**Kick-off: below-knee leg prosthesis with a socket the wearer can adjust**

Prosthetic clinics want a leg whose fit can follow the limb. A limb shrinks and swells during the day, and wearers now add socks or come back to the clinic. The clinics will order from us and fit each leg themselves.

**Use**
- Wearer up to 100 kg; ISO 10328, level P5, including 50 N m of torsion. Toe-off puts 125 N m on the ankle.
- The wearer loosens and tightens the socket with one hand, without tools and with the leg on. It must give by at least 8 mm where the limb tolerates pressure.
- Heel and toe should each give by at least 15 mm under 800 N.
- Sweat, rain and rinsing under a tap.

**Size and mass**
- 450 mm from the floor to the top of the socket, for the first wearer.
- Foot no longer than 240 mm and no wider than 60 mm, to go into a shoe.
- 1.4 kg for the whole leg.

**What it must fit**
- The wearer's liner, which ends in a serrated pin, 7 mm across and 25 mm long.
- The clinics' stock of feet and sockets. These join by a four-sided pyramid, 16.4 mm across its top and 11 mm high, with faces at 15 degrees, on a dome of 25 mm radius.
- The fitter must be able to tilt both foot and socket by 5 degrees in any direction, and to set the toe-out anywhere from 0 to 20 degrees.

**Making and cost**
- 200 legs a year, each socket shaped to its wearer.
- Parts and labour should stay under 2,000 euros a leg.
- We are a metal and plastics workshop. We can't lay up or cure carbon fibre, and there is no money for hardened production moulds.

---

**What the wearer does to the leg**

1. **Loads.** Level P5 means 1280 N on heel or toe, repeated, and 4480 N once. For the whole leg at toe-off it means 1200 N repeated. The ankle sees 125 N m at toe-off.

2. **Height.** The foot takes 110.5 mm up to the pylon, the pylon 82, the upper joint 5.5 and the socket 250. That makes 448 mm.

**A stiff socket that gives**

3. **Three floating panels in a rigid frame.** A shell split down one side opens on that side only and shifts the limb. Air bladders need a pump and can leak. I cut three windows: one at the calf, and one 33 degrees to each side of the shin, which leaves a strut over the bone. The panels are 138 mm long, 55 mm wide at the rear and 30 mm at the front, and slide out by 10 mm.

4. **One lace for all three.** Three buckles would need three adjustments. A single lace evens its pull between the panels. It runs on two levels 70 mm apart, so each panel hangs on two runs, and it crosses a gap twelve times.

5. **A bought reel on the rear panel.** The 4:1 RevoFit2 reel pulls 890 N on the lace's two ends together. The hand then gives 890 N x 11.4 mm / 4 = 2.5 N m. I estimate about 130 N in the lace in ordinary wear. The 1.2 mm lace is rated at 2.4 kN, against 445 N an end. About 2.8 turns of the knob wind in 100 mm, which covers all three panels from fully out. Pulling the knob 2.6 mm frees the lace.

6. **Printed nylon for frame and panels.** Carbon is ruled out. A thermoformed sheet has no buried channels and can't be thickened where I choose. Sintered PA12 does both, and a new wearer's frame needs no mould, which serves the cost. The wall runs from 3 mm in the wings to about 13 mm beside the rear window. It thickens inward, so it takes room from the limb.

7. **Where the lace leaves the wall.** The 1.6 mm gap round a panel is wider than the lace. Guide tubes end 2.5 mm short of each edge, in a notch, so the lace bends over PTFE. At the rear window toe-off stretches the struts most, so there the frame's channels fan out from 3.5 to 14 mm and have no sharp notch.

**Holding the limb, and the limb's load**

8. **Pin lock.** Suction is out, since the windows leak. The pin clicks through the eye of a hardened shuttle, whose edge catches 1 mm of a tooth. A button moves the shuttle 2 mm and frees the pin by 0.55 mm. The spring gives about 4 N, and 6 N when pushed.

9. **Clamping nylon without crushing it.** Four M6 screws at 6 N m give about 5 kN each. A 56 mm anchor plate spreads this over some 1,500 mm² of floor, at 13 MPa. Below the floor, the 43 mm back of the dome alone would load the nylon to about 41 MPa at toe-off. A support ring widens the seat to 65 mm and brings that down to about 12 MPa. Nylon creeps, so how much preload the screws keep is still to be found.

**Setting the angles**

10. **Pyramid at both ends, one-piece pylon.** The pylon is a 30 mm tube with a 24 mm bore: 125,000 N mm / 1,565 mm³ = 80 MPa. Each end holds four M8 set screws at 15 N m, which bear square on the pyramid's faces and allow 7 degrees of tilt.

11. **The neck decides the alloy.** It is 12.9 mm across. If it took all the toe-off moment it would see 125,000 / 320 = 390 MPa. Titanium grade 2 yields at about 275 MPa, and 7075 aluminium at 500, which the ultimate loads would pass. So both necks are of titanium grade 5, which yields at about 830, and the rest of the chain is of 7075.

12. **Toe-out in the socket joint.** A separate tube in a slit clamp would add pieces within 82 mm. Instead the upper pyramid turns in its dome, and the set screws draw it into a 15 degree taper with about 9 kN. With friction of 0.15 the taper holds 9 kN x 0.15 x 11 mm / sin 15° = 57 N m, and the receiver's rim on the dome adds 23. An M5 screw keeps the angle while the others are loose.

**A spring foot without carbon**

13. **Steel leaves.** A rigid foot with rubber bumpers would be cheaper, but has little travel. I use two forefoot and two heel leaves of hardened spring steel, 46 mm wide to suit the shoe. At the clamp the lower forefoot leaf takes 58% of the toe's moment by stiffness: 0.58 x 1280 N x 127 mm / 123 mm³ = 770 MPa, against a yield of about 1650. Along the bend it reaches 830. Under a repeated load fatigue governs, not yield, so the leaves' life has to be worked out and tested. All but the inner heel leaf change in thickness along their length, to even out the stress.

14. **Clamp.** Two M8 bolts, 25 mm apart, hold the stack on a 45 degree face. At 4480 N on the toe the upper bolt carries about 12 kN, against a proof load of 16 kN for the thread. The low heads take less than that, and the sum leaves out the preload, so the clamp needs a fuller sum and a test.

15. **Sole.** A 0.6 mm arched stainless strip ties heel to toe, on 3 mm rubber pads.

**Making 200 a year**

- Pylon, dome, ring and anchor plate: turned from 7075 bar, adapter and pyramid from titanium grade 5, then milled or jig-drilled where needed. 
- Leaves, spacers, clamp plate, sole spring and shuttle: laser-cut. The leaves are then bent, tapered where needed, hardened and painted.
- Frame, panels and button: sintered in PA12 and lacquered.
- Insert: EVA foam pressed between a core and a cavity, which have to be made for each wearer but needn't be hardened. Panel pads are die-cut; one front pad fits both sides.
- Bought: reel, lace, PTFE guide tubes, screws. There are no electrics; the lace is the only cable.

**Assembly and service**

1. Stack leaves, spacers and the pads between them on the adapter, and bolt up. Bond on the sole pads and sole spring.
2. Set the pylon on the foot.
3. Put pyramid, lock screw and ring on the dome, then the frame. Drop in shuttle and spring, glue on the button, and screw down the anchor plate.
4. Thread the frame's tubes, then fit insert and distal pad. Join socket and pylon.
5. Glue the reel's base into the rear panel, then fit tubes and pads to all three. Hang the panels, lace them, and twist the reel into its base.

The distal pad peels off to reach the four screws. The reel twists out for replacement.

**Check against the brief**

- Height: met, 448 mm against 450.
- Foot: met, 216 x 48 mm against 240 x 60.
- Mass: missed. I estimate 1.7 kg against 1.4, and the stays named below will add to it; the steel leaves are the cause. Will the clinics pay for a bought carbon foot, which could cure this and the heel, or accept both misses?
- Socket gives 8 mm: met at the panels, which travel 10 mm. The foam insert between them and the limb has to follow, which is to be tested. One-handed use: to be tested on wearers.
- Tilt of 5 degrees: met, 7 at both joints. Toe-out: met, any angle.
- Liner pin and pyramid interface: met. The 7 x 25 mm pin has a 7.5 mm bore and 27.6 mm of depth; the pyramid has the brief's 16.4 and 11 mm, 15 degrees and 25 mm radius.
- Toe gives 15 mm: estimated at 18 mm, to be tested.
- Heel gives 15 mm: missed, about 10 mm. A leaf soft enough would be 13% thinner and see 31% more stress. That takes an estimated 1470 MPa at 4480 N past yield. The question above covers this.
- Torsion: 80 N m worked out against 50, to be tested. With the set screws at 10 N m it would be 53, which is thin, so they take 15: 53 x 1.5 = 80 N m. They are of coated steel, class 45H, as stainless ones could strip. The pylon's collar is 43 mm across to bear them. At 39 mm its peak of 395 MPa at toe-off could rise to 395 x 1.5 = 590, past yield. A wall of about 10 mm instead of 8 brings that down to 590 x 8 / 10 = 472 or less, against 500, so the collar is to be tested too. That covers toe-off only: fatigue and the ultimate loads, up to 3.4 times as high, must be calculated first, and may call for a thicker collar.
- P5 strength: missed, and the frame is the weak spot. I estimate 17 MPa under the repeated load, close to the nylon's fatigue limit. It comes close to its strength at the lower ultimate load and passes it locally at the upper one. A 7075 stay must stiffen each strut beside the rear window; its section and its way past the lace's channels have to be worked out. A pyramid neck of 7075 would have little margin at proof load, and would yield at the ultimate loads. The socket pyramid and foot adapter are therefore of titanium grade 5, which yields at about 830 MPa. With the set screws at 15 N m the upper ultimate load, 4025 N at toe-off, comes close to that, so the necks are to be tested too. A neck that took the whole moment would see 390 x 4025 / 1200 = 1310 MPa, so the share that the dome takes must be settled before release. The dome's taper is hard anodised, or the titanium would gall in it.
- Lace wound to its limit with the panels fully out: to be tested. Front panels level with the frame would come close to the nylon's strength. They stand 2.2 mm proud of it, which makes them a quarter thicker without taking room from the limb: 1 / 1.25² leaves 64% of the bending stress.
- Sweat and rinsing: to be tested. The steel leaves depend on their paint, and the set screws on their coating.
- Cost: not costed. Parts and labour for 200 legs a year have yet to be added up against 2,000 euros a leg. The bought reel, the frame without moulds and the steel leaves serve it; the insert's core and cavity for each wearer, the titanium and a bought carbon foot work against it.
- Limb size: the thick wall leaves about 215 mm of girth near the limb's end, so this socket suits a slim limb. Whether the first wearer's fits is open; if not, the frame must be widened.

**Struts too weak to walk on**

The model that follows doesn't have the stays. No leg may be released without them, before the changed leg has passed the P5 tests, or before the clinics have answered on the carbon foot.

design.py (build123d, millimetres) builds the pieces and their assembly, and ends with product, the parts list, where each made piece names the folder of its shop programs. Its other words: bodies: what moves as one, the first standing still; joins: how the copies of a body hold; joints: a tree, each at 0 in the pose drawn; after: joints that move first; holds_by: the pair that keeps a setting, or hand, or load; lifts_off: kept on by its weight, or free to be pulled out; flexible: thin and springy; stops: copies that meet at the end of a range; couples: gears, screws, belts and cables; springs: their two ends; cables: drawn only; order: each copy with the way it comes from, and how far; show: about six seconds of the product at work; flexes: a piece that bends as the hinge; in_place: wound, tied or threaded where it sits; carries: the load of its use; yearly: how many are made in a year; spec: the ratings, loads, sizes and flows of such a product; turn: leaves its place by turning; drives: what moves each axis; unit: two parts of one bought reducer or screw. Part 1 of 2:

FILE: design.py
"""Below-knee prosthesis: adjustable three-panel socket with a geared lace reel and a pin lock, double-receiver pylon and leaf-spring foot."""

import functools
import itertools
import math

from build123d import *


# ---------------------------------------------------------------- Foot (toe toward +y)
LEAF_W, SPACER_T, MIDDLE_T = 46, 1.5, 3
# The leaves taper to an even stress: 830 MPa under 1280 N and 1470 MPa under 4480 N, the cyclic and the upper ultimate load of ISO 10328 P5.
# thickness in the clamp, at five even steps along the bend, and at the tip; radius of the convex face
TAPERS = {"upper forefoot": ((3.6, 3.5, 3.3, 3, 2.4, 1.6, 1.3), 130), "lower forefoot": ((4, 3.8, 3.5, 2.8, 1.8, 1.4, 1.3), 136),
          "outer heel": ((3, 3, 3.5, 3.7, 3.2, 2.4, 1.5), 30), "inner heel": ((1.2,) * 7, 26)}
CLAMP_SLOPE = 45
CLAMP_TOP = (-17, 93.5)  # y, z of the upper bolt on the adapter's face
BOLT_PITCH, BOLT_D, BOLT_HOLE = 25, 8, 8.2  # jig-drilled, so that the two bolts locate the stack; set with thread locker
BOLT_LENGTH, BOLT_TAP, BOLT_DRILL, M8_CORE, M8_PITCH = 35, 14.6, 16.6, 6.8, 1.25
LEAF_HEAD, LEAF_NOSE = 15.5, 34  # a leaf's top beyond the upper bolt; length of its rounding
WINDOW_RIM, WINDOW_SPINE, WINDOW_END, WINDOW_R = 3, 15, 22, 2  # lightening windows inside the stack, where it hardly bends
FLEX_CENTRE, FLEX_RANGE = (14, 53), [-14, 8]
SPACER_END = 40  # below the upper bolt
TOE_Y, TOE_NOSE, HEEL_Y, HEEL_NOSE = 150, 28, -60, 22
SOLE_T, SOLE_W, SOLE_HEEL_Y, SOLE_TOE_Y = 0.6, 48, -64, 152
ARCH_START, ARCH_RISE, ARCH_FALL = -20, 20, 11  # y; degrees up; degrees down
ARCH_RADII = (60, 80)  # at the heel and at the crown
RUBBER_T, TOE_PAD_L, HEEL_PAD_L = 3, 30, 25  # under 1280 N no pad's bond carries more than 0.7 MPa of shear
PLATE_T, PLATE_W, PLATE_HEAD, PLATE_FOOT, PLATE_NOSE, PLATE_R = 3, 30, 12.5, 14, 22, 9
WASHER_D, WASHER_T = 16, 1.6
ADAPTER_Y, ADAPTER_RIM_R, ADAPTER_WAIST_R = -2, 22, 19.3  # the body stands behind the pylon's axis
ADAPTER_RIM_Z, ADAPTER_WAIST_Z, ADAPTER_FOOT_Z = 104, 90, 59
SKIRT_R, SKIRT_SLOPE = 19.5, 22
HOLLOW_L, HOLLOW_W, HOLLOW_DEPTH = 26, 11, 24  # lightening pocket between the bolts, and the slot under it in the top leaf

# ---------------------------------------------------------------- Modular prosthetic pyramid and receiver
DOME_R, DOME_FLAT = 25, 22  # radius; height of its flat top over the centre
PYRAMID_H, PYRAMID_W, PYRAMID_D = 11, 16.4, 20  # height, across flats at the top, across corners
PYRAMID_ANGLE, PYRAMID_ROOT = 15, 4  # of its faces; the radius at their foot, which leaves a neck of 12.9
ALIGN, EDGE = 7, 0.5  # degrees of tilt each way; chamfer on turned rims
PYLON_Z, PYLON_L, TUBE_D = 110.5, 82, 30  # 30 mm modular pylon
TUBE_BORE = 24  # reamed straight through, so that it is anodised and inspected all along; the wall sees 80 MPa at toe-off (125 N m)
COLLAR_D, COLLAR_H, COLLAR_CONE = 43, 15.5, 6  # across at the set screws; degrees a side by which it narrows toward the rim
COLLAR_ROUND = 1.5  # of its shoulder, which runs on as a cove into the tube
SEAT_RISE = 19.2  # from the dome's centre to the receiver's rim
POCKET_W, POCKET_DEPTH, POCKET_R, POCKET_H = 25.4, 13.5, 8, 12.5  # at its floor; it narrows toward the mouth, which leaves the screws 7.5 mm of thread
POCKET_ANGLE = 14  # cut with a 76 degree dovetail
SET_D, SET_L, SET_RISE = 8, 12, 6.96  # 15 N m, with thread locker; at toe-off the collar's peak stress is 472 MPa at most, at the edge of the rear hole
SET_RANGE = [-970, 1260]  # degrees: in to the face at full tilt, where 4 mm of thread still bears 22 kN; out until the pyramid is free
DOME_D, DOME_RIM, DOME_H = 46, 16.4, 3.7  # socket dome: its rim lies below the sphere's centre by 16.4, its back by 3.7
DOME_BODY_D = 43  # above the rim, inside the support ring
STUD_D, STUD_BORE, STUD_DEPTH = 24, 14, 9  # the socket pyramid's barrel, and its hollow, which the liner's pin may enter
STUD_TAPER, STUD_LAND, STUD_FLOAT = 15, 1, 0.4  # degrees a side of its seat, which the set screws draw tight; the land below the seat; its lift when loose
LOCK_D, LOCK_L, LOCK_PITCH, LOCK_DROP, KEY_HOLE = 5, 8, 0.8, 5, 4  # twist lock screw, how far below the dome's back, and the way to it
RING_FOOT_D, RING_TOP_D, RING_H, RING_FLARE, RING_EDGE = 47, 65, 10, 40, 0.3  # the flare is a radius
RING_PLAY = 0.06  # on the dome's body, for retaining compound
FLOOR_T, PILOT_H, PILOT_PLAY = 11, 1.2, 0.4  # the frame's floor, and its spigot in the dome's bore
ANCHOR_D, ANCHOR_T, ANCHOR_EDGE, ANCHOR_SQUARE, ANCHOR_L = 56, 6, 1.5, 24, 25  # four-hole pattern, drawn in to suit the round dome
ANCHOR_SCREW, ANCHOR_CORE, ANCHOR_HOLE, ANCHOR_SINK, ANCHOR_TAP, ANCHOR_DRILL = 6, 5, 6.6, 13.6, 9.6, 11.2  # with thread locker

# ---------------------------------------------------------------- Pin lock (x from the socket's axis; the button is on the inner side of the leg)
# The leg hangs on the standard serrated lock pin, 7 across and 25 long, at the end of the wearer's liner
PIN_BORE, PIN_FUNNEL, PIN_WAY = 7.5, 12, 9  # its guide in the anchor plate, the lead-in, and its way through the floor
SHUTTLE_T, SHUTTLE_W, SHUTTLE_ENDS, SHUTTLE_R = 2.5, 14, (-12, 9), 1  # it slides in the floor and bears the pin's pull against the anchor plate
STEM_W, STEM_END = 5, -38
EYE_D, EYE_RAMP, EYE_X = 8.5, 11.5, -1.8  # its edge catches 1 mm of a tooth; the pin's tip slides it aside on the 45 degree ramp
SHUTTLE_TRAVEL, SHUTTLE_PLAY = 2, 0.25  # pushed in, the eye clears the pin by 0.55 or more all round; play on each side
SPRING_D, SPRING_WIRE, SPRING_COILS, SPRING_FREE, SPRING_L = 4, 0.5, 12, 18, 14  # 4 N as fitted, 6 N pushed in
SPRING_X, SPRING_PLAY = 7, 0.2  # its seat in the shuttle's notch; play on each side
BUTTON_D, BUTTON_L, BUTTON_SEAT, BUTTON_PLAY, BUTTON_R = 10, 6, 4, 0.4, 1  # the stem is glued into its seat

# ---------------------------------------------------------------- Socket (z from its flat end; angles from the rear toward +x)
TOE_OUT = 14
# Its struts are sized for the forefoot loads of ISO 10328 P5.
WALL_ANGLES, BRIM_R = (0, 42, 88, 128, 180), 1.2
# z, and the wall at each of these angles, alike on both sides
WALLS = [(27, 9, 10.2, 8, 8.5, 8.5), (45, 11, 12.8, 9, 9.5, 8), (64, 11, 13.3, 8.5, 9.5, 6.5), (85, 9, 12, 6.5, 8, 5), (110, 7, 8, 4.5, 6, 4),
         (150, 5, 5, 3.5, 6, 5), (185, 5.3, 5, 3.5, 7.5, 7), (215, 5, 4, 3, 5, 7), (256, 3, 3, 3, 3, 6)]
# z, half width, back, front, shift to the side
SOCKET_ROWS = [(RING_H, RING_TOP_D / 2, -RING_TOP_D / 2, RING_TOP_D / 2, 0), (17, 37, -36, 38.5, 1), (30, 42, -40, 44, 1.5), (47, 45.5, -42.5, 48, 2),
               (64, 47, -43, 50.5, 2), (81, 47.5, -43, 52, 2), (107, 48, -43, 54, 2), (127, 48.5, -43, 56, 2), (149, 49.5, -43, 58, 2),
               (172, 51, -43.5, 60, 2), (192, 54, -45, 62, 2), (210, 58, -48, 65, 2), (222, 60, -50, 66, 1), (236, 61, -51, 67, 1),
               (256, 61.5, -51.5, 68, 1)]
SEAM = -110  # the angle at which the sections close, clear of windows and button
SHIN = 0.025  # the section is flatter at the calf and fuller at the shin
# angle, height of the brim
BRIM = [(-180, 206), (-160, 210), (-134, 222), (-112, 230.5), (-92, 236), (-74, 237.5), (-61, 233), (-54, 221), (-46, 212), (-34, 209.5),
        (-14, 211.5), (5, 213.5), (19, 216), (30, 223), (38, 235), (45, 245), (54, 250), (65, 249.5), (78, 246), (93, 240), (111, 229),
        (135, 217), (158, 209)]
LACE_LOW, LACE_HIGH, LACE_D = 81, 151, 1.2
TURNS = ((92, 20), (82, 30))  # apex angle and corner radius of the front and the rear turnaround
GIRTH_R = 48  # mean radius along the lace
RIDGE_H, RIDGE_W = 3.3, 5.5
KEEL_H, KEEL_W, KEEL_L = 4.5, 11, 170  # stiffens the strut between the front windows against the lace
GUIDE_D, GUIDE_BORE, CHANNEL_D = 3.2, 2, 3.5  # PTFE guide tube
PANEL_L, PANEL_GAP, PANEL_TRAVEL, REAR_TOP_GAP = 138, 1.6, 10, 4  # the gap is wider than the lace
PANEL_PROUD = 2.2  # the front panels stand out from the frame, which makes them a quarter thicker against the lace's pull
SETBACK, RELIEF_W, RELIEF_ANGLE = 2.5, 2, 55  # the tubes end short of each edge, in a notch, so the lace bends over PTFE only
# Toe-off stretches the struts most at the rear window's edges, where the lace leaves them, so they have no sharp notch there
FAN_W, FAN_L = 14, 15  # the channel fans out along the strut toward its mouth: its width there, and the length of the flare
EXIT_W, EXIT_DEPTH = 13, 2.5  # the oval bite that lets the lace out to the rear panel; the nylon bears no narrower one
# A proud panel kinks the lace at each mouth, where it lifts the channel's roof in the frame and presses on its floor in the panel.
DIVE, DIVE_L = 1, 20  # the side struts' tubes sink toward their mouths, under a thicker roof: by how much, and over what length
SCALLOP_W, SCALLOP_DEPTH = 30, 6  # a panel bends most where the lace leaves it, so its notch is an oval funnel under the edge: its width at this depth
BEVEL_DEPTH, BEVEL_L, BEVEL_ANGLE = 13.5, 12, 38  # behind the panel's edges the window closes in toward the pad: from this depth under its middle
PAD_T, PAD_INSET = 8, 2.5
# angle, width, corner radius at the top and the bottom; the pad's seat: radius, depth under the skin, lean
PANELS = {"rear": (0, 55, 16.5, 24.5, 52, 4.4, 1), "left": (-147, 30, 14.5, 14.5, 45, 4.6, 4), "right": (147, 30, 14.5, 14.5, 45, 4.6, 4)}
INSERT_T, INSERT_GAP, INSERT_TRIM = 3.2, 0.4, 1  # soft closed-cell EVA foam, which only lines the frame
INSERT_OPENING = 48  # its floor is a ring, glued to the anchor plate clear of the screws
CUSHION_D, CUSHION_T = 47.5, 8  # the distal pad, which covers plate and screws under the limb's end
GLUE_GAP = 0.2  # round the anchor plate, the reel's base and the shuttle's stem

# ---------------------------------------------------------------- Reel: the bought RevoFit2 kit (z outward from the base's underside)
REEL_SINK, REEL_H, RATIO = 2.5, 27, 4  # 1 mm of lace a click
BASE_D, BASE_WALL_D, BASE_BORE, BASE_H, BASE_FLOOR, BASE_HOLE = 39, 35, 32, 12, 2.5, 5
TAB_L, TAB_W, TAB_T, TAB_HOLE = 9.5, 12, 1.5, 4
TABS = ((30, 38), (150, 38), (270, 0))  # angle round the base; how far the tab is bent down to lie in the wall
BOSS_R, BOSS_REACH = 19.8, (31, 40)  # the swell over the base: radius at its top; at its foot, across and along
PORT_Z, PORT_SLOPE = 5.5, 48
FEET = ((45, 24), (135, 24), (225, 24), (315, 34))  # angle and span; the wide foot lets the reel in one way only
BAYONET_TURN, HOOK_R, HOOK_T = 20, 12.3, 1.1
LATCH_ANGLE, LATCH_W, LATCH_T, LATCH_BARB, RELEASE_D = 270, 5, 1.1, 0.9, 2
HOUSING_D, HOUSING_BORE, SHOULDER_Z, RIBS = 31.6, 27.2, 15, 40
CASE_Z, CASE_D, CASE_TOP = 9.5, 28.8, 18.7  # holds the gears, ratchet, clutch and detent
SPOOL_Z, SPOOL_D, DRUM_D, SPOOL_H, FLANGES, PILOT_D, PILOT_Z = 2.8, 26.8, 21.6, 6.5, (1.2, 2), 4.6, 0.5
KNOT_R, KNOT_D, KNOT_DEPTH, ENTRY_D, KNOT_ANGLES = 7, 4, 4.6, 1.5, (135, 315)
ARBOR_D, ARBOR_COLLAR, COLLAR_T, LEDGE_TOP, REEL_PLAY = 6, 8.5, 1, 20.6, 0.1
RELEASE = 2.6  # the knob's pull that frees the spool
KNOB_D, KNOB_Z, KNOB_RIM, KNOB_CLOCK = 32, 15.3, 25.3, -10
SCOOP_R, SCOOP_SIZE, SCOOP_Z = 11.6, (4.2, 9), 24
CAP_D, CAP_Z = 11, 24.7
GRIP_D, GRIP_RIBS, GRIP_RIB = 34.4, 12, 0.4
DIAL_RANGE = 1000  # degrees that wind in 100 mm of lace: what the twelve gap crossings take with all three panels out, and its stretch

# ---------------------------------------------------------------- Worked out from the above
PYRAMID_FOOT = PYRAMID_W / 2 - (PYRAMID_H - PYRAMID_ROOT) * math.tan(math.radians(PYRAMID_ANGLE)) + PYRAMID_ROOT / math.cos(math.radians(PYRAMID_ANGLE))
DOME_BORE, DOME_RECESS = PYRAMID_D + 0.1, STUD_D + 0.1
LOWER_CENTRE = PYLON_Z - SEAT_RISE
UPPER_CENTRE = PYLON_Z + PYLON_L + SEAT_RISE
DOME_SHOULDER = DOME_H + RING_H
SOCKET_Z = UPPER_CENTRE - DOME_SHOULDER
ANCHOR_Z = RING_H + FLOOR_T
ROOM_Z = ANCHOR_Z + ANCHOR_T
SHUTTLE_Z, SPRING_Z = ANCHOR_Z - SHUTTLE_PLAY - SHUTTLE_T / 2, ANCHOR_Z - SPRING_PLAY - SPRING_D / 2
BUTTON_X = STEM_END + BUTTON_SEAT
PANEL_Z = (LACE_LOW + LACE_HIGH) / 2
ROOT_T, TIP_T = ({name: taper[end] for name, (taper, _) in TAPERS.items()} for end in (0, -1))
LAYERS = [ROOT_T["upper forefoot"], SPACER_T, ROOT_T["lower forefoot"], MIDDLE_T, ROOT_T["outer heel"], SPACER_T, ROOT_T["inner heel"]]
*DEPTHS, STACK = itertools.accumulate(LAYERS, initial=0)
MIN = (Align.CENTER, Align.CENTER, Align.MIN)


def sin(degrees):
    return math.sin(math.radians(degrees))


def cos(degrees):
    return math.cos(math.radians(degrees))


def tan(degrees):
    return math.tan(math.radians(degrees))


def polar(radius, degrees):
    return radius * cos(degrees), radius * sin(degrees)


def level(z):
    return Plane.XY.offset(z)


def half_section(points):
    """A turned piece's half section, from (radius, z) corners."""
    with BuildSketch(Plane.XZ) as section:
        with BuildLine():
            Polyline(*points, close=True)
        make_face()
    return section.sketch


# ================================================================ Foot
DOWN_SLOPE = Vector(0, sin(CLAMP_SLOPE), -cos(CLAMP_SLOPE))
# The adapter's sloping face: origin at the upper bolt, y up the slope, z out through the stack
CLAMP = Plane(origin=(0, *CLAMP_TOP), x_dir=(1, 0, 0), z_dir=(0, -cos(CLAMP_SLOPE), -sin(CLAMP_SLOPE)))
BOLTS = [(0, 0), (0, -BOLT_PITCH)]


LOW_TIP = SOLE_T + RUBBER_T
TOE_PAD_Z, HEEL_PAD_Z = LOW_TIP + TIP_T["lower forefoot"], LOW_TIP + TIP_T["outer heel"]
# depth in the stack, forward (1) or backward (-1), height of the tip's underside
LEAVES = {"upper forefoot": (DEPTHS[0], 1, TOE_PAD_Z + RUBBER_T), "lower forefoot": (DEPTHS[2], 1, LOW_TIP),
          "outer heel": (DEPTHS[4], -1, LOW_TIP), "inner heel": (DEPTHS[6], -1, HEEL_PAD_Z + RUBBER_T)}
TIPS = {1: (TOE_Y, TOE_NOSE, TOE_PAD_L), -1: (HEEL_Y, HEEL_NOSE, HEEL_PAD_L)}


def side_view(point):
    return Vector(point.Y, point.Z)


def leaf_bend(name):
    """Length from the upper bolt to the bend, the bend's centre (y, z) and its degrees, of a leaf that ends level."""
    depth, heading, underside = LEAVES[name]
    radius = TAPERS[name][1]
    centre = CLAMP.from_local_coords((0, 0, depth + ROOT_T[name] * (heading > 0) - heading * radius))
    straight = (centre.Z - underside - radius) / cos(CLAMP_SLOPE)
    return straight, side_view(centre + DOWN_SLOPE * straight), 90 * heading - CLAMP_SLOPE


def leaf_faces(name):
    """The convex and the concave face in (y, z): the clamp's end, five points of the bend, and the pad's edge."""
    _, heading, underside = LEAVES[name]
    thickness, radius = TAPERS[name]
    straight, centre, turn = leaf_bend(name)
    tip_y, _, pad = TIPS[heading]
    normals = [Vector(polar(1, 270 - turn * k / 4)) for k in range(4, -1, -1)]
    convex = [centre + normal * radius for normal in normals]
    convex = [convex[0] - side_view(DOWN_SLOPE) * (straight - SPACER_END), *convex, Vector(tip_y - heading * pad, underside)]
    return convex, [point - normal * t for point, normal, t in zip(convex, [normals[0], *normals, normals[-1]], thickness)]


def nose_arcs(width, length):
    """A round end as three arcs: the radii of flank and tip, and the tip's half angle."""
    half = width / 2
    if length <= half:
        return half, half, 45
    tip = 0.72 * half
    flank = ((length - tip) ** 2 + half ** 2 - tip ** 2) / (2 * (half - tip))
    return flank, tip, math.degrees(math.atan2(flank - half, length - tip))


def tongue(width, tip_y, nose, back_y, holes=(), corner=0):
    """A strip from back_y to a round end at tip_y."""
    flank, tip, angle = nose_arcs(width, nose)
    half, shoulder = width / 2, tip_y - max(nose, width / 2)
    x, y = tip * sin(angle), tip_y - tip + tip * cos(angle)
    with BuildSketch() as outline:
        with BuildLine():
            Polyline((-half, shoulder), (-half, back_y), (half, back_y), (half, shoulder))
            RadiusArc((half, shoulder), (x, y), -flank)
            RadiusArc((x, y), (-x, y), -tip)
            RadiusArc((-x, y), (-half, shoulder), -flank)
        make_face()
        if corner:
            fillet(outline.vertices().group_by(Axis.Y)[0], corner)
        if holes:
            with Locations(*holes):
                Circle(BOLT_HOLE / 2, mode=Mode.SUBTRACT)
    return outline.sketch


def stack_outline(windows, end=SPACER_END):
    """A leaf's or a spacer's share of the stack."""
    with BuildSketch() as cutout:
        add(tongue(LEAF_W - 2 * WINDOW_RIM, LEAF_HEAD - WINDOW_RIM, LEAF_NOSE - WINDOW_RIM, -SPACER_END))
        Rectangle(LEAF_W, 2 * WINDOW_END, mode=Mode.INTERSECT)
        Rectangle(WINDOW_SPINE, 2 * WINDOW_END, mode=Mode.SUBTRACT)
        fillet(cutout.vertices().filter_by(lambda v: abs(v.X) < WINDOW_SPINE / 2 + 0.01 or v.Y < 0.01 - WINDOW_END), WINDOW_R)
    with BuildSketch() as outline:
        add(tongue(LEAF_W, LEAF_HEAD, LEAF_NOSE, -end, BOLTS))
        if windows:
            add(cutout.sketch, mode=Mode.SUBTRACT)
    return outline.sketch


def leaf_outline(name, end=SPACER_END):
    with BuildSketch() as outline:
        add(stack_outline(LEAVES[name][2] == LOW_TIP, end))  # the two leaves in the middle have the windows
        if name == "upper forefoot":
            with Locations((0, -BOLT_PITCH / 2)):
                SlotOverall(HOLLOW_L, HOLLOW_W, mode=Mode.SUBTRACT)
    return outline.sketch


def make_leaf(name):
    depth, heading, underside = LEAVES[name]
    tip_y, nose, pad = TIPS[heading]
    convex, concave = leaf_faces(name)
    tip = Plane((0, tip_y, underside), x_dir=(heading, 0, 0), z_dir=(0, 0, 1))
    with BuildPart() as leaf:
        extrude(CLAMP.offset(depth) * leaf_outline(name), ROOT_T[name], dir=CLAMP.z_dir)
        with BuildSketch(Plane.YZ):
            with BuildLine():
                for face in (convex, concave):
                    Line(*face[:2])
                    ThreePointArc(*face[1:4])
                    ThreePointArc(*face[3:6])
                    Line(*face[5:])
                for k in (0, -1):
                    Line(convex[k], concave[k])
            make_face()
        extrude(amount=LEAF_W / 2, both=True)
        extrude(tip * tongue(LEAF_W, 0, nose, -pad), TIP_T[name], dir=(0, 0, 1))
    return leaf.part


def make_upper_forefoot_leaf():
    return make_leaf("upper forefoot")


def make_lower_forefoot_leaf():
    return make_leaf("lower forefoot")


def make_outer_heel_leaf():
    return make_leaf("outer heel")


def make_inner_heel_leaf():
    return make_leaf("inner heel")


BALL_R, BALL = TAPERS["lower forefoot"][1], leaf_bend("lower forefoot")[1]  # the sole curves round the ball of the lower forefoot leaf


def sole_arch():
    """The arch along the sole spring's middle: (flat length, radius, degrees) for each bend. It comes down to the floor again at the ball."""
    (first, crown), last = ARCH_RADII, BALL_R + RUBBER_T + SOLE_T / 2
    rise = first * (1 - cos(ARCH_RISE)) + crown * (cos(ARCH_FALL) - cos(ARCH_RISE)) - last * (1 - cos(ARCH_FALL))
    reach = BALL.X - ARCH_START - (first + crown) * sin(ARCH_RISE) - (crown + last) * sin(ARCH_FALL)
    up, down = [(reach * sin(angle) + way * rise * cos(angle)) / sin(ARCH_RISE + ARCH_FALL) for angle, way in ((ARCH_FALL, -1), (ARCH_RISE, 1))]
    return [(0, first, ARCH_RISE), (up, crown, -ARCH_RISE - ARCH_FALL), (down, last, ARCH_FALL)]


def make_sole_spring():
    with BuildLine() as arch:
        at, slope = Vector(ARCH_START, SOLE_T / 2), 0
        for flat, radius, turn in sole_arch():
            if flat:
                at = PolarLine(at, flat, slope) @ 1
            chord = 2 * radius * abs(sin(turn / 2))
            at = RadiusArc(at, at + polar(chord, slope + turn / 2), -math.copysign(radius, turn)) @ 1
            slope += turn
    with BuildPart() as sole:
        with BuildSketch(Plane((0, ARCH_START, SOLE_T / 2), x_dir=(1, 0, 0), z_dir=(0, 1, 0))):
            Rectangle(SOLE_W, SOLE_T)
        sweep(path=Plane.YZ * arch.wire())
        extrude(Rot(0, 0, 180) * tongue(SOLE_W, -SOLE_HEEL_Y, HEEL_NOSE, -ARCH_START), SOLE_T, dir=(0, 0, 1))
        extrude(tongue(SOLE_W, SOLE_TOE_Y, TOE_NOSE, at.X), SOLE_T, dir=(0, 0, 1))
    return sole.part


def make_flat(outline, thickness):
    with BuildPart() as flat:
        extrude(outline, thickness, dir=(0, 0, 1))
    return flat.part


def make_leaf_spacer():
    return make_flat(stack_outline(True), SPACER_T)


def make_middle_spacer():
    return make_flat(stack_outline(True), MIDDLE_T)


def make_clamp_plate():
    return make_flat(tongue(PLATE_W, PLATE_HEAD, PLATE_NOSE, -BOLT_PITCH - PLATE_FOOT, BOLTS, PLATE_R), PLATE_T)


def make_toe_pad():
    return make_flat(tongue(LEAF_W, 0, TOE_NOSE, -TOE_PAD_L), RUBBER_T)


def make_heel_pad():
    return make_flat(tongue(LEAF_W, 0, HEEL_NOSE, -HEEL_PAD_L), RUBBER_T)


def make_heel_sole_pad():
    return make_flat(tongue(LEAF_W, 0, HEEL_NOSE, HEEL_Y - ARCH_START), RUBBER_T)


def make_toe_sole_pad():
    """Origin under the ball; it runs back up the leaf's curve."""
    with BuildPart() as pad:
        extrude(tongue(LEAF_W, TOE_Y - BALL.X, TOE_NOSE, 0), RUBBER_T, dir=(0, 0, 1))
        with BuildSketch(Plane.XZ):
            Rectangle(LEAF_W, RUBBER_T, align=(Align.CENTER, Align.MIN))
        revolve(axis=Axis((0, 0, RUBBER_T + BALL_R), (-1, 0, 0)), revolution_arc=ARCH_FALL)
    return pad.part


def on_dome(radius):
    """Height of the dome over its centre."""
    return math.sqrt(DOME_R ** 2 - radius ** 2)


DOME_FLAT_R = on_dome(DOME_FLAT)


def on_neck(radius, side):
    """Height over the pyramid's base of the turned cove that rounds its neck's corners: below (-1) or above (1) the narrowest place."""
    return PYRAMID_ROOT + side * math.sqrt(PYRAMID_ROOT ** 2 - (DOME_FLAT_R - radius) ** 2)


def pyramid(base, sense, foot):
    """The modular pyramid, standing on the level base, where its radius is foot, and pointing up (1) or down (-1)."""
    r, top = PYRAMID_D / 2, base + sense * PYRAMID_H
    cove = [(foot, base + sense * on_neck(foot, -1)), (DOME_FLAT_R - PYRAMID_ROOT, base + sense * PYRAMID_ROOT), (r, base + sense * on_neck(r, 1))]
    tangent = (PYRAMID_FOOT - PYRAMID_ROOT * cos(PYRAMID_ANGLE), base + sense * PYRAMID_ROOT * (1 + sin(PYRAMID_ANGLE)))
    with BuildPart() as head:
        with BuildSketch(Plane.XZ):
            with BuildLine():
                ThreePointArc(*cove)
                Polyline(cove[-1], (r, top - sense * EDGE), (r - EDGE, top), (0, top), (0, base - sense * EDGE), (foot, base - sense * EDGE), cove[0])
            make_face()
        revolve(axis=Axis.Z)
        for angle in (0, 90, 180, 270):
            with BuildSketch(Plane.XZ.rotated((0, 0, angle))):
                with BuildLine():
                    Polyline((PYRAMID_FOOT, base), (PYRAMID_D, base), (PYRAMID_D, top), (PYRAMID_W / 2, top), tangent)
                    RadiusArc(tangent, (PYRAMID_FOOT, base), -sense * PYRAMID_ROOT)
                make_face()
            extrude(amount=PYRAMID_D, both=True, mode=Mode.SUBTRACT)
    return head.part


# radius of the concave arcs above and below the adapter's waist
WAIST_RADII = [((z - ADAPTER_WAIST_Z) ** 2 + (ADAPTER_RIM_R - ADAPTER_WAIST_R) ** 2) / (2 * (ADAPTER_RIM_R - ADAPTER_WAIST_R)) for z in (ADAPTER_RIM_Z, ADAPTER_FOOT_Z)]


def make_foot_adapter():
    top, skirt = LOWER_CENTRE + DOME_FLAT, LOWER_CENTRE + on_dome(SKIRT_R)
    with BuildPart() as adapter:
        with BuildSketch(Plane((0, ADAPTER_Y, 0), x_dir=(1, 0, 0), z_dir=(0, -1, 0))):
            with BuildLine():
                Polyline((ADAPTER_RIM_R, ADAPTER_FOOT_Z), (0, ADAPTER_FOOT_Z), (0, top), (ADAPTER_RIM_R, top), (ADAPTER_RIM_R, ADAPTER_RIM_Z))
                RadiusArc((ADAPTER_RIM_R, ADAPTER_RIM_Z), (ADAPTER_WAIST_R, ADAPTER_WAIST_Z), -WAIST_RADII[0])
                RadiusArc((ADAPTER_WAIST_R, ADAPTER_WAIST_Z), (ADAPTER_RIM_R, ADAPTER_FOOT_Z), -WAIST_RADII[1])
            make_face()
        revolve(axis=Axis((0, ADAPTER_Y, 0), (0, 0, 1)))
        with BuildSketch(Plane.XZ):  # dome and skirt
            with BuildLine():
                RadiusArc((DOME_FLAT_R, top), (SKIRT_R, skirt), DOME_R)
                Polyline((SKIRT_R, skirt), (SKIRT_R + 10, skirt - 10 * tan(SKIRT_SLOPE)), (SKIRT_R + 10, top + 1), (DOME_FLAT_R, top + 1), (DOME_FLAT_R, top))
            make_face()
        revolve(axis=Axis.Z, mode=Mode.SUBTRACT)
        add(pyramid(top, 1, DOME_FLAT_R))
        split(bisect_by=CLAMP, keep=Keep.BOTTOM)
        with Locations(CLAMP):
            with Locations(*BOLTS):
                Hole(BOLT_D / 2, BOLT_TAP)
                Hole(M8_CORE / 2, BOLT_DRILL)
        with BuildSketch(CLAMP):
            with Locations((0, -BOLT_PITCH / 2)):
                SlotOverall(HOLLOW_L, HOLLOW_W)
        extrude(amount=-HOLLOW_DEPTH, mode=Mode.SUBTRACT)
    return adapter.part


# ================================================================ Pylon and socket adapter
def set_screw_planes():
    """The eight set screws' outer ends in the pylon, z outward: the lower four, then the upper four."""
    rise = SET_RISE + SEAT_RISE
    # the tip bears square on the pyramid's face
    face = (PYRAMID_W / 2) * cos(PYRAMID_ANGLE) - (DOME_FLAT + PYRAMID_H) * sin(PYRAMID_ANGLE)
    out = SET_L - (COLLAR_D / 2 * cos(PYRAMID_ANGLE) - rise * sin(PYRAMID_ANGLE) - face)
    r, z = COLLAR_D / 2 + out * cos(PYRAMID_ANGLE), SET_RISE - out * sin(PYRAMID_ANGLE)
    return [Plane((*polar(r, angle), end + way * z), z_dir=(*polar(cos(PYRAMID_ANGLE), angle), -way * sin(PYRAMID_ANGLE)))
            for end, way in ((0, 1), (PYLON_L, -1)) for angle in (0, 90, 180, 270)]


def on_collar(z):
    """Radius of the collar's cone, so far from its rim."""
    return COLLAR_D / 2 + (z - SET_RISE) * tan(COLLAR_CONE)


# centre (radius, z) of the shoulder's rounding
SHOULDER = (on_collar(COLLAR_H - COLLAR_ROUND) - COLLAR_ROUND / cos(COLLAR_CONE), COLLAR_H - COLLAR_ROUND)
COLLAR_COVE = SHOULDER[0] - TUBE_D / 2


def make_pylon():
    tube, bore = TUBE_D / 2, TUBE_BORE / 2
    seat = [(on_dome(SEAT_RISE), 0), (bore, on_dome(bore) - SEAT_RISE)]
    cone_top = Vector(SHOULDER) + polar(COLLAR_ROUND, -COLLAR_CONE)
    with BuildPart() as pylon:
        with BuildSketch(Plane.XZ):
            with BuildLine():
                Polyline(seat[0], (on_collar(0) - EDGE, 0), (on_collar(EDGE), EDGE), cone_top)
                RadiusArc(cone_top, (SHOULDER[0], COLLAR_H), -COLLAR_ROUND)
                RadiusArc((SHOULDER[0], COLLAR_H), (tube, COLLAR_H + COLLAR_COVE), COLLAR_COVE)
                Polyline((tube, COLLAR_H + COLLAR_COVE), (tube, PYLON_L / 2), (bore, PYLON_L / 2), seat[1])
                RadiusArc(seat[1], seat[0], DOME_R)
            make_face()
        revolve(axis=Axis.Z)
        for up in (0, POCKET_H):
            with BuildSketch(level(POCKET_DEPTH - up)):
                side = POCKET_W - 2 * up * tan(POCKET_ANGLE)
                RectangleRounded(side, side, POCKET_R - up * tan(POCKET_ANGLE))
        loft(ruled=True, mode=Mode.SUBTRACT)
        with Locations(*[plane.offset(4) for plane in set_screw_planes()[:4]]):  # the screws lie sunk in the collar
            Hole(SET_D / 2, SET_L + 3)
        mirror(about=level(PYLON_L / 2))
    return pylon.part


ANCHOR_HOLES = [(x * ANCHOR_SQUARE / 2, y * ANCHOR_SQUARE / 2) for x, y in ((1, 1), (-1, 1), (-1, -1), (1, -1))]
LOCK = Plane((-STUD_D / 2 - LOCK_L, 0, -DOME_H - LOCK_DROP), z_dir=(-1, 0, 0))
STUD_BACK = -DOME_H - PILOT_H - STUD_FLOAT


def on_taper(diameter):
    """(radius, z) on the seat between the socket's pyramid and its dome."""
    return diameter / 2, STUD_LAND - DOME_FLAT + (diameter - PYRAMID_D) / 2 / tan(STUD_TAPER)


def make_socket_dome():
    """Origin at the centre of the dome, which points down."""
    rim, body, bore, recess = DOME_D / 2, DOME_BODY_D / 2, DOME_BORE / 2, DOME_RECESS / 2
    with BuildPart() as dome:
        with BuildSketch(Plane.XZ):
            with BuildLine():
                Polyline((DOME_FLAT_R, -DOME_FLAT), (bore, -DOME_FLAT), on_taper(DOME_BORE), on_taper(DOME_RECESS), (recess, -DOME_H - RING_EDGE),
                         (recess + RING_EDGE, -DOME_H), (body - RING_EDGE, -DOME_H), (body, -DOME_H - RING_EDGE), (body, -DOME_SHOULDER), (rim, -DOME_SHOULDER),
                         (rim, EDGE - DOME_RIM), (rim - EDGE, -DOME_RIM), (on_dome(DOME_RIM), -DOME_RIM))
                RadiusArc((on_dome(DOME_RIM), -DOME_RIM), (DOME_FLAT_R, -DOME_FLAT), DOME_R)
            make_face()
        revolve(axis=Axis.Z)
        with Locations(level(-DOME_H)):
            with Locations(*ANCHOR_HOLES):
                Hole(ANCHOR_SCREW / 2, ANCHOR_TAP)
                Hole(ANCHOR_CORE / 2, ANCHOR_DRILL)
        with Locations(LOCK):
            Cylinder(LOCK_D / 2, 2 * (LOCK_L + 1), mode=Mode.SUBTRACT)
    return dome.part


def make_support_ring():
    """Its top lies flush with the dome's back, and the two carry the frame's floor."""
    bore, foot, top = (DOME_BODY_D + RING_PLAY) / 2, (RING_FOOT_D / 2, 0), (RING_TOP_D / 2, RING_H)
    with BuildPart() as ring:
        with BuildSketch(Plane.XZ):
            with BuildLine():
                Polyline(top, (bore, RING_H), (bore, RING_EDGE), (bore + RING_EDGE, 0), foot)
                RadiusArc(foot, top, -RING_FLARE)
            make_face()
        revolve(axis=Axis.Z)
        with Locations(Plane((0, 0, RING_H - LOCK_DROP), z_dir=LOCK.z_dir)):
            Cylinder(KEY_HOLE / 2, RING_TOP_D, align=MIN, mode=Mode.SUBTRACT)
    return ring.part


def make_socket_pyramid():
    """Turns in the dome for toe-out. The set screws pull it into its taper with 9 kN; taper and dome then hold 80 N m."""
    r, hollow, floor = STUD_D / 2, STUD_BORE / 2, STUD_BACK - STUD_DEPTH
    with BuildPart() as stud:
        revolve(half_section([(0, -DOME_FLAT), (PYRAMID_D / 2, -DOME_FLAT), on_taper(PYRAMID_D), on_taper(STUD_D), (r, STUD_BACK - EDGE), (r - EDGE, STUD_BACK),
                              (hollow, STUD_BACK), (hollow, floor), (0, floor - hollow / tan(59))]), Axis.Z)
        add(pyramid(-DOME_FLAT, -1, PYRAMID_D / 2))
    return stud.part


def make_anchor_plate():
    r, bore, funnel = ANCHOR_D / 2, PIN_BORE / 2, PIN_FUNNEL / 2
    with BuildPart() as anchor:
        revolve(half_section([(bore, 0), (r - ANCHOR_EDGE, 0), (r, ANCHOR_EDGE), (r, ANCHOR_T - EDGE), (r - EDGE, ANCHOR_T), (funnel, ANCHOR_T),
                              (bore, ANCHOR_T - funnel + bore)]), Axis.Z)
        with Locations(level(ANCHOR_T)):
            with Locations(*ANCHOR_HOLES):
                CounterSinkHole(ANCHOR_HOLE / 2, ANCHOR_SINK / 2, counter_sink_angle=90)
    return anchor.part


# ================================================================ Pin lock
def span(start, end, width):
    """A rectangle along x."""
    with BuildSketch() as outline:
        with Locations(((start + end) / 2, 0)):
            Rectangle(end - start, width)
    return outline.sketch


def shuttle_outline(eye=EYE_D):
    with BuildSketch() as outline:
        add(span(*SHUTTLE_ENDS, SHUTTLE_W))
        add(span(STEM_END, 0, STEM_W))
        add(span(SPRING_X, SHUTTLE_ENDS[1], SPRING_D + 2 * SPRING_PLAY), mode=Mode.SUBTRACT)
        fillet(outline.vertices().filter_by(lambda v: abs(v.Y) > SHUTTLE_W / 2 - 0.01), SHUTTLE_R)
        fillet(outline.vertices().filter_by(lambda v: abs(v.Y) < STEM_W / 2 + 0.01), EDGE)
        with Locations((EYE_X, 0)):
            Circle(eye / 2, mode=Mode.SUBTRACT)
    return outline.sketch


def make_lock_shuttle():
    with BuildPart() as shuttle:
        extrude(shuttle_outline(), SHUTTLE_T, dir=(0, 0, 1))
        with Locations((EYE_X, 0, SHUTTLE_T)):
            CounterSinkHole(EYE_D / 2, EYE_RAMP / 2, counter_sink_angle=90)
    return shuttle.part


def make_lock_spring():
    return make_ring(SPRING_D, SPRING_D - 2 * SPRING_WIRE, SPRING_L)


def make_release_button():
    """Its back is at z = 0."""
    with BuildPart() as button:
        Cylinder(BUTTON_D / 2, BUTTON_L, align=MIN)
        fillet(button.edges().group_by(Axis.Z)[-1], BUTTON_R)
        Box(STEM_W + 2 * GLUE_GAP, SHUTTLE_T + 2 * GLUE_GAP, BUTTON_SEAT, align=MIN, mode=Mode.SUBTRACT)
    return button.part


BUTTON = Plane((BUTTON_X, 0, SHUTTLE_Z), x_dir=(0, 1, 0), z_dir=(-1, 0, 0))
SPRING = Plane((SPRING_X, 0, SPRING_Z), z_dir=(1, 0, 0))


def lock_way():
    """The lock's room in the frame. The groove is long enough to drop the shuttle in, and then slide its stem out through the wall."""
    depth = SHUTTLE_T + 2 * SHUTTLE_PLAY
    floor = level(ANCHOR_Z - depth)
    with BuildPart() as way:
        extrude(floor * span(SHUTTLE_ENDS[0], SPRING_X + SPRING_L, SHUTTLE_W + 2 * SHUTTLE_PLAY), ANCHOR_T)
        extrude(floor * span(STEM_END, 0, STEM_W + 2 * SHUTTLE_PLAY), depth + ANCHOR_EDGE)
        with Locations(SPRING.offset(-SPRING_PLAY)):
            Cylinder(SPRING_D / 2 + SPRING_PLAY, SPRING_L + SPRING_PLAY, align=MIN)
        with Locations(BUTTON.offset(-SHUTTLE_TRAVEL)):
            Cylinder(BUTTON_D / 2 + BUTTON_PLAY, 2 * BUTTON_L, align=MIN)
        Cylinder(PIN_WAY / 2, SHUTTLE_Z, align=MIN)
    return way.part


# ================================================================ Socket
def blend(rows, at):
    """The columns of a table between its rows, on smooth curves."""
    k = min(max(sum(row[0] <= at for row in rows) - 1, 0), len(rows) - 2)
    before, a, b, after = rows[max(k - 1, 0)], rows[k], rows[k + 1], rows[min(k + 2, len(rows) - 1)]
    step = b[0] - a[0]
    t = (at - a[0]) / step
    return [a[i] + (b[i] - a[i]) * t * t * (3 - 2 * t)
            + step * t * (1 - t) * ((1 - t) * (b[i] - before[i]) / (b[0] - before[0]) - t * (after[i] - a[i]) / (after[0] - a[0])) for i in range(1, len(a))]


def form(angle, z):
    half, back, front, shift = blend(SOCKET_ROWS, z)
    full = 1 - SHIN * math.tanh((z - RING_H) / 20) * cos(3 * angle)
    return Vector(shift + half * full * sin(angle), (back + front) / 2 - (front - back) / 2 * full * cos(angle), z)


def outward(angle, z):
    along = form(angle + 0.5, z) - form(angle - 0.5, z)
    return Vector(along.Y, -along.X, 0).normalized()


def skin(angle, z, lift=0.0):
    """A point of the socket's smooth outside, lifted square to the wall."""
    normal = outward(angle, z)
    slope = (form(angle, z + 0.5) - form(angle, z - 0.5)).dot(normal)
    return form(angle, z) + normal * lift * math.hypot(1, slope)


def wall(angle, z):
    """The frame's thickness under its smooth outside."""
    half = list(zip(WALL_ANGLES, blend(WALLS, max(z, WALLS[0][0]))))
    around = [(-half[1][0], half[1][1]), *half, (360 - half[-2][0], half[-2][1])]
    return blend(around, abs((angle + 180) % 360 - 180))[0]


def arc_mm(degrees):
    return math.radians(degrees) * GIRTH_R


def off_outline(u, v, half_u, half_v, corner):
    """Distance outside (+) or inside (-) a rounded rectangle."""
    du, dv = abs(u) - half_u + corner, abs(v) - half_v + corner
    return math.hypot(max(du, 0), max(dv, 0)) + min(max(du, dv), 0) - corner


def ridge(angle, z):
    """How far the wall swells over the buried guide tube."""
    (front, front_r), (rear, rear_r) = TURNS
    middle, half = (front + rear + 360) / 2, arc_mm(rear + 360 - front) / 2
    around = (angle - middle + 180) % 360 - 180
    swell = 0
    for u in (arc_mm(around), arc_mm(around - math.copysign(360, around))):
        off = off_outline(u, z - PANEL_Z, half, (LACE_HIGH - LACE_LOW) / 2, rear_r if u > 0 else front_r)
        swell += (1 + (off / RIDGE_W) ** 2) ** -4.5
    return RIDGE_H * swell ** (1 / 3)


def keel(angle, z):
    """How far the wall swells down the shin."""
    return KEEL_H * math.exp(-(arc_mm(angle % 360 - 180) / KEEL_W) ** 2 - ((z - PANEL_Z) / (KEEL_L / 2)) ** 8)


def socket_loft(bottom, lift, step, count):
    """A solid through level sections of the skin, from bottom to above the brim."""
    top = SOCKET_ROWS[-1][0]
    levels = round((top - bottom) / step)
    sections = []
    for k in range(levels + 1):
        z = bottom + (top - bottom) * k / levels
        angles = [SEAM + 360 * i / count for i in range(count)]
        points = [skin(angle, z, lift(angle, z)) for angle in angles]
        sections.append(Wire([Edge.make_spline(points, periodic=True, parameters=list(range(count + 1)))]))
    return Solid.make_loft(sections)


@functools.cache
def socket_outside(proud=0):
    return socket_loft(RING_H, lambda angle, z: math.hypot(ridge(angle, z), keel(angle, z)) + proud, 3, 80)


def room_loft(floor, inset):
    """The same for an inside face, so far inside the wall; the sections run on below its floor, which keeps it fair."""
    return socket_loft(ROOM_Z - 5, lambda angle, z: -wall(angle, z) - inset, 5, 36).split(level(floor), Keep.TOP)


def above_brim(drop=0):
    rows = [(angle + turn, z) for turn in (-360, 0, 360) for angle, z in BRIM]
    angles = range(90, 450, 4)
    rims = [Edge.make_spline([(p := skin(a, blend(rows, a)[0] - drop)) + outward(a, p.Z) * reach for a in angles], periodic=True,
                             parameters=list(range(len(angles) + 1))) for reach in (-14, 6)]
    return Solid.extrude(Face.make_surface_from_curves(*rims), (0, 0, 80))


def panel_plane(name):
    """On the skin at the panel's middle: y up, z the way that it slides out."""
    normal = outward(PANELS[name][0], PANEL_Z)
    return Plane(skin(PANELS[name][0], PANEL_Z), x_dir=Vector(0, 0, 1).cross(normal), z_dir=normal)


def panel_outline(name, gap, top_gap, inset=0.0):
    """inset: by which each side is drawn in."""
    _, width, top_r, bottom_r, *_ = PANELS[name]
    half = width / 2 + gap - inset
    with BuildSketch() as outline:
        with Locations((0, (top_gap - gap) / 2)):
            Rectangle(2 * half, PANEL_L + gap + top_gap)
        fillet(outline.vertices().group_by(Axis.Y)[-1], top_r + gap)
        fillet(outline.vertices().group_by(Axis.Y)[0], min(bottom_r + gap, half - EDGE))
    return outline.sketch


def panel_prism(name, gap=0.0, top_gap=0.0):
    with BuildPart() as prism:
        with BuildSketch(panel_plane(name).offset(-25)):
            add(panel_outline(name, gap, top_gap))
        extrude(amount=50)
    return prism.part


def rear_window():
    """Straight past the panel, and bevelled behind it, which widens the struts without taking room from the limb."""
    with BuildPart() as window:
        for depth, inset in ((-25, 0), (BEVEL_DEPTH, 0), (BEVEL_DEPTH + BEVEL_L, BEVEL_L * tan(BEVEL_ANGLE))):
            with BuildSketch(panel_plane("rear").offset(-depth)):
                add(panel_outline("rear", PANEL_GAP, REAR_TOP_GAP, inset))
        loft(ruled=True)
    return window.part


def pad_plane(name):
    """On the axis of the pad's cylindrical seat: y along it, z through the panel's middle."""
    *_, radius, depth, lean = PANELS[name]
    plane = panel_plane(name)
    normal = plane.z_dir * cos(lean) - Vector(0, 0, sin(lean))
    return Plane(plane.origin - normal * (radius + depth), x_dir=plane.x_dir, z_dir=normal)


def pad_size(name):
    """The flat pad: width, length, corner radius at the top and the bottom."""
    _, width, top_r, bottom_r, radius, *_ = PANELS[name]
    flat = math.floor(2 * (radius - PAD_T / 2) * math.asin((width / 2 - PAD_INSET) / radius))
    return flat, PANEL_L - 2 * PAD_INSET, min(top_r - PAD_INSET, flat / 2 - 0.5), min(bottom_r - PAD_INSET, flat / 2 - 0.5)


def pad_outline(name):
    width, length, top_r, bottom_r = pad_size(name)
    with BuildSketch() as outline:
        Rectangle(width, length)
        fillet(outline.vertices().group_by(Axis.Y)[-1], top_r)
        fillet(outline.vertices().group_by(Axis.Y)[0], bottom_r)
    return outline.sketch


def make_pad(name):
    """Flat foam, curved to its seat about the y axis."""
    radius = PANELS[name][4]
    middle = radius - PAD_T / 2
    rim = pad_outline(name).wire().order_edges()
    with BuildPart() as pad:
        for z in (middle / 2, middle * 1.5):  # the cut edge stays square to the sheet
            with BuildSketch(level(z)):
                with BuildLine():
                    for edge in rim:
                        points = [(z * math.tan(p.X / middle), p.Y) for p in edge.positions([k / 8 for k in range(9)])]
                        add(Edge.make_spline(points, parameters=list(range(9))))
                make_face()
        loft(ruled=True)
        with BuildSketch(Plane.XZ):
            Circle(radius)
            Circle(radius - PAD_T, mode=Mode.SUBTRACT)
        extrude(amount=PANEL_L, both=True, mode=Mode.INTERSECT)
    return pad.part


def make_rear_pad():
    return make_pad("rear")


def make_front_pad():
    return make_pad("left")


REEL = Plane(skin(0, LACE_HIGH, -REEL_SINK), x_dir=(1, 0, 0), z_dir=(0, -1, 0))


def crossing(name, z, side, beyond):
    """The angle at which the lace level z passes the panel's edge on that side, beyond it by so many mm."""
    plane, inner = panel_plane(name), PANELS[name][0]
    outer = inner + side * 60
    for _ in range(20):
        angle = (inner + outer) / 2
        if abs((skin(angle, z) - plane.origin).dot(plane.x_dir)) < PANELS[name][1] / 2 + beyond:
            inner = angle
        else:
            outer = angle
    return angle


def run(z, start, end):
    count = max(round(abs(end - start) / 9), 2)
    return [(start + (end - start) * k / count, z) for k in range(count + 1)]


def turnaround(start, end, apex, corner):
    """From the upper lace level at start, round the apex, to the lower level at end."""
    way = math.copysign(1, apex - start)
    centre = apex - way * math.degrees(corner / GIRTH_R)
    bends = [(centre + way * math.degrees(corner * sin(t) / GIRTH_R), z + corner * cos(t))
             for z, turn in ((LACE_HIGH - corner, range(15, 91, 15)), (LACE_LOW + corner, range(90, 166, 15))) for t in turn]
    return run(LACE_HIGH, start, centre) + bends[:6] + [(apex, PANEL_Z)] + bends[6:] + run(LACE_LOW, centre, end)

def dive(angle, spots):
    """How far under the skin a side strut's tube lies at this angle of its route."""
    inside = min(abs(arc_mm(angle - end)) for end, _ in (spots[0], spots[-1]))
    return DIVE * cos(90 * min(inside / DIVE_L, 1)) ** 2


def guide_routes():
    """Each length of guide tube in the lace's order: the panel or frame that carries it, and its points."""
    def panel(name, z, side):
        return crossing(name, z, side, -SETBACK)

    def frame(name, z, side):
        return crossing(name, z, side, PANEL_GAP + SETBACK)

    def port(side):
        slope = [REEL.from_local_coords((side * x, 0, PORT_Z - (x - BASE_BORE / 2) * tan(PORT_SLOPE))) for x in (BASE_BORE / 2 + 1.1, BASE_D / 2)]
        return slope + [skin(panel("rear", LACE_HIGH, side), LACE_HIGH)]

    high, low = LACE_HIGH, LACE_LOW
    routes = {
        "left upper": ("frame", run(high, frame("rear", high, -1), frame("left", high, 1))),
        "left panel upper": ("left", run(high, panel("left", high, 1), panel("left", high, -1))),
        "shin upper": ("frame", run(high, frame("left", high, -1) + 360, frame("right", high, 1))),
        "right panel upper": ("right", run(high, panel("right", high, 1), panel("right", high, -1))),
        "front turn": ("frame", turnaround(frame("right", high, -1), frame("right", low, -1), *TURNS[0])),
        "right panel lower": ("right", run(low, panel("right", low, -1), panel("right", low, 1))),
        "shin lower": ("frame", run(low, frame("right", low, 1), frame("left", low, -1) + 360)),
        "left panel lower": ("left", run(low, panel("left", low, -1), panel("left", low, 1))),
        "left lower": ("frame", run(low, frame("left", low, 1), frame("rear", low, -1))),
        "rear panel lower": ("rear", run(low, panel("rear", low, -1), panel("rear", low, 1))),
        "rear turn": ("frame", turnaround(frame("rear", high, 1), frame("rear", low, 1), *TURNS[1])[::-1])}
    sunk = ("left upper", "front turn", "left lower", "rear turn")  # the keel covers the two shin tubes
    routes = {name: (owner, [skin(angle, z, -dive(angle, spots) if name in sunk else 0) for angle, z in spots]) for name, (owner, spots) in routes.items()}
    return {"left port": ("rear", port(-1)), **routes, "right port": ("rear", port(1)[::-1])}


@functools.cache
def guide_paths():
    return {name: (owner, Edge.make_spline(points)) for name, (owner, points) in guide_routes().items()}


def across(point, way):
    """Square to a way in the socket's wall, with y toward the limb."""
    return Plane(point, x_dir=way.cross(Vector(point.X, point.Y, 0)), z_dir=way)


def stations(path, beyond):
    """Distances along a path, run straight on beyond each end, and the plane across it at each."""
    count = math.ceil((path.length + 2 * beyond) / 2.5)
    for k in range(count + 1):
        along = (path.length + 2 * beyond) * k / count - beyond
        at = min(max(along / path.length, 0), 1)
        yield along, across(path @ at + (path % at) * (along - at * path.length), path % at)


def pipe(path, diameter, beyond=0):
    """A round rod along a path in the socket's wall."""
    return Solid.make_loft([Wire.make_circle(diameter / 2, plane) for _, plane in stations(path, beyond)])


def at_rear_window(point):
    """Of the end of a tube in the frame."""
    return point.Y < 0


def fanned_pipe(path):
    """A channel of the frame. Toward the rear window its floor widens to half an ellipse, and its roof to an arc that follows the ridge."""
    r, sections = CHANNEL_D / 2, []
    for along, plane in stations(path, 3 * SETBACK):
        inside = min([length + SETBACK for end, length in ((0, along), (1, path.length - along)) if at_rear_window(path @ end)], default=FAN_L)
        half = r + (FAN_W / 2 - r) * cos(90 * min(max(inside / FAN_L, 0), 1)) ** 2
        roof = [plane.from_local_coords(point) for point in ((-half, 0), (0, -r), (half, 0))]
        sections.append(Wire([Edge.make_ellipse(half, r, plane, 0, 180), Edge.make_three_point_arc(*roof)]))
    return Solid.make_loft(sections)


def relief(mouth, way):
    """The notch from a tube's mouth to a front window's edge, which opens outward for the lace."""
    length, lip = 3 * SETBACK, GUIDE_BORE / 2
    with BuildPart() as notch:
        with BuildSketch(Plane(mouth, x_dir=way, z_dir=way.cross(Vector(mouth.X, mouth.Y, 0)))):
            Polygon((-lip / 2, 0), (length, 0), (length, lip + length * tan(RELIEF_ANGLE)), (-lip / 2, lip - lip / 2 * tan(RELIEF_ANGLE)), align=None)
        extrude(amount=RELIEF_W / 2, both=True)
    return notch.part


def lace_exit(mouth, way):
    """The same at the rear window's edge: an oval bite out of the channel's roof, cut the way that the panel slides."""
    with BuildPart() as bite:
        with BuildSketch(Plane(mouth + way * SETBACK, x_dir=(0, 0, 1), z_dir=panel_plane("rear").z_dir).offset(-LACE_D / 2)):
            Ellipse(EXIT_W / 2, EXIT_DEPTH)
        extrude(amount=3 * SETBACK)
    return bite.part


def scallop(mouth, way, name):
    """The same at a panel's edge: half an oval funnel through the channel's floor, which opens the way that the panel slides in."""
    throat = Plane(mouth + way * SETBACK, x_dir=way, z_dir=across(mouth, way).y_dir).offset(GUIDE_BORE / 2)
    with BuildPart() as funnel:
        for width, depth in ((RELIEF_W, 0), (SCALLOP_W, SCALLOP_DEPTH)):
            with BuildSketch(Plane(throat.origin - panel_plane(name).z_dir * depth, x_dir=way, z_dir=throat.z_dir)):
                Ellipse(EXIT_DEPTH, width / 2)
                Rectangle(SETBACK, width, align=(Align.MIN, Align.CENTER))
        loft(ruled=True)
    return funnel.part


def channels(carrier):
    """The ways of the guide tubes in the frame or a panel, open through the cut edges, and their notches."""
    paths = [path for owner, path in guide_paths().values() if owner == carrier]
    mouths = [(path @ end, (path % end) * way) for path in paths for end, way in ((0, -1), (1, 1)) if (path @ end - REEL.origin).length > BASE_D / 2]
    if carrier == "frame":
        return [fanned_pipe(path) for path in paths], [lace_exit(*mouth) if at_rear_window(mouth[0]) else relief(*mouth) for mouth in mouths]
    return [pipe(path, CHANNEL_D, 3 * SETBACK) for path in paths], [scallop(*mouth, carrier) for mouth in mouths]


def make_guide_tube(name):
    path = guide_paths()[name][1]
    with BuildPart() as tube:
        add(pipe(path, GUIDE_D))
        add(pipe(path, GUIDE_BORE, 1), mode=Mode.SUBTRACT)
    return tube.part


def make_socket_frame():
    with BuildPart() as frame:
        add(socket_outside())
        with Locations(level(RING_H - PILOT_H)):
            Cylinder((DOME_RECESS - PILOT_PLAY) / 2, PILOT_H + 1, align=MIN)
        add(room_loft(ROOM_Z, 0), mode=Mode.SUBTRACT)
        add(above_brim(), mode=Mode.SUBTRACT)
        brim = frame.faces().sort_by(lambda face: face.bounding_box().min.Z)[-1]
        fillet(brim.edges().filter_by(lambda edge: edge.length > GIRTH_R), BRIM_R)
        with BuildSketch(Plane.XZ) as seat:  # for the anchor plate
            with Locations((0, ANCHOR_Z)):
                Rectangle(ANCHOR_D / 2 + GLUE_GAP, ANCHOR_T + 3, align=Align.MIN)
            fillet(seat.vertices().group_by(Axis.Y)[0].sort_by(Axis.X)[-1], ANCHOR_EDGE)
        revolve(axis=Axis.Z, mode=Mode.SUBTRACT)
        with Locations(*ANCHOR_HOLES):
            Cylinder(ANCHOR_HOLE / 2, ROOM_Z, align=MIN, mode=Mode.SUBTRACT)
        add(lock_way(), mode=Mode.SUBTRACT)
        add(rear_window(), mode=Mode.SUBTRACT)
        for name in ("left", "right"):
            add(panel_prism(name, PANEL_GAP, PANEL_GAP), mode=Mode.SUBTRACT)
        for ways in channels("frame"):
            add(ways, mode=Mode.SUBTRACT)
    return frame.part.solids().sort_by(SortBy.VOLUME)[-1]


def pad_seat(name):
    with BuildPart() as seat:
        plane = pad_plane(name)
        with BuildSketch(Plane(plane.origin, x_dir=-plane.z_dir, z_dir=plane.y_dir)):
            Circle(PANELS[name][4])
        extrude(amount=PANEL_L, both=True)
    return seat.part


def make_front_panel(name):
    with BuildPart() as panel:
        add(socket_outside(PANEL_PROUD))
        add(panel_prism(name), mode=Mode.INTERSECT)
        add(pad_seat(name), mode=Mode.SUBTRACT)
        for ways in channels(name):
            add(ways, mode=Mode.SUBTRACT)
    return panel.part


def make_left_panel():
    return make_front_panel("left")


def make_right_panel():
    return make_front_panel("right")


def tab_plane(angle, droop):
    """Under the root of one of the base's tabs, with y along it."""
    return Plane((*polar(BASE_D / 2 - 1, angle), 0), x_dir=(*polar(1, angle - 90), 0), z_dir=(*polar(sin(droop), angle), cos(droop)))


def tab_outline(play=0.0):
    return tongue(TAB_W + 2 * play, TAB_L + play, 0, -1)


RELEASE_HOLE = Plane((*polar(BASE_BORE / 2 - 0.5, LATCH_ANGLE), 5), z_dir=(*polar(cos(30), LATCH_ANGLE), sin(30)))


def over_reel(angle, z):
    """The rear wall, swelling up to the rim of the reel's base."""
    point = skin(angle, z, ridge(angle, z))
    x, y, height = point.X - REEL.origin.X, z - LACE_HIGH, REEL.origin.Y - point.Y
    radius = max(math.hypot(x, y), 1)
    foot = math.hypot(BOSS_REACH[0] * x / radius, BOSS_REACH[1] * y / radius) if radius > 1 else BOSS_REACH[0]
    swell = max((foot - radius) / (foot - BOSS_R), 0) ** 2.2
    return point + REEL.z_dir * (BASE_H - height) * (swell if swell < 1 else 1 + 0.5 * math.tanh(2 * swell - 2))


def rear_wall():
    sections = []
    for k in range(PANEL_L // 2 + 3):
        z = PANEL_Z - PANEL_L / 2 - 2 + 2 * k
        points = [over_reel(angle, z) for angle in range(-48, 49, 2)]
        sections.append(Wire([Edge.make_spline(points, parameters=list(range(len(points)))), Edge.make_line(points[-1], points[0])]))
    return Solid.make_loft(sections)
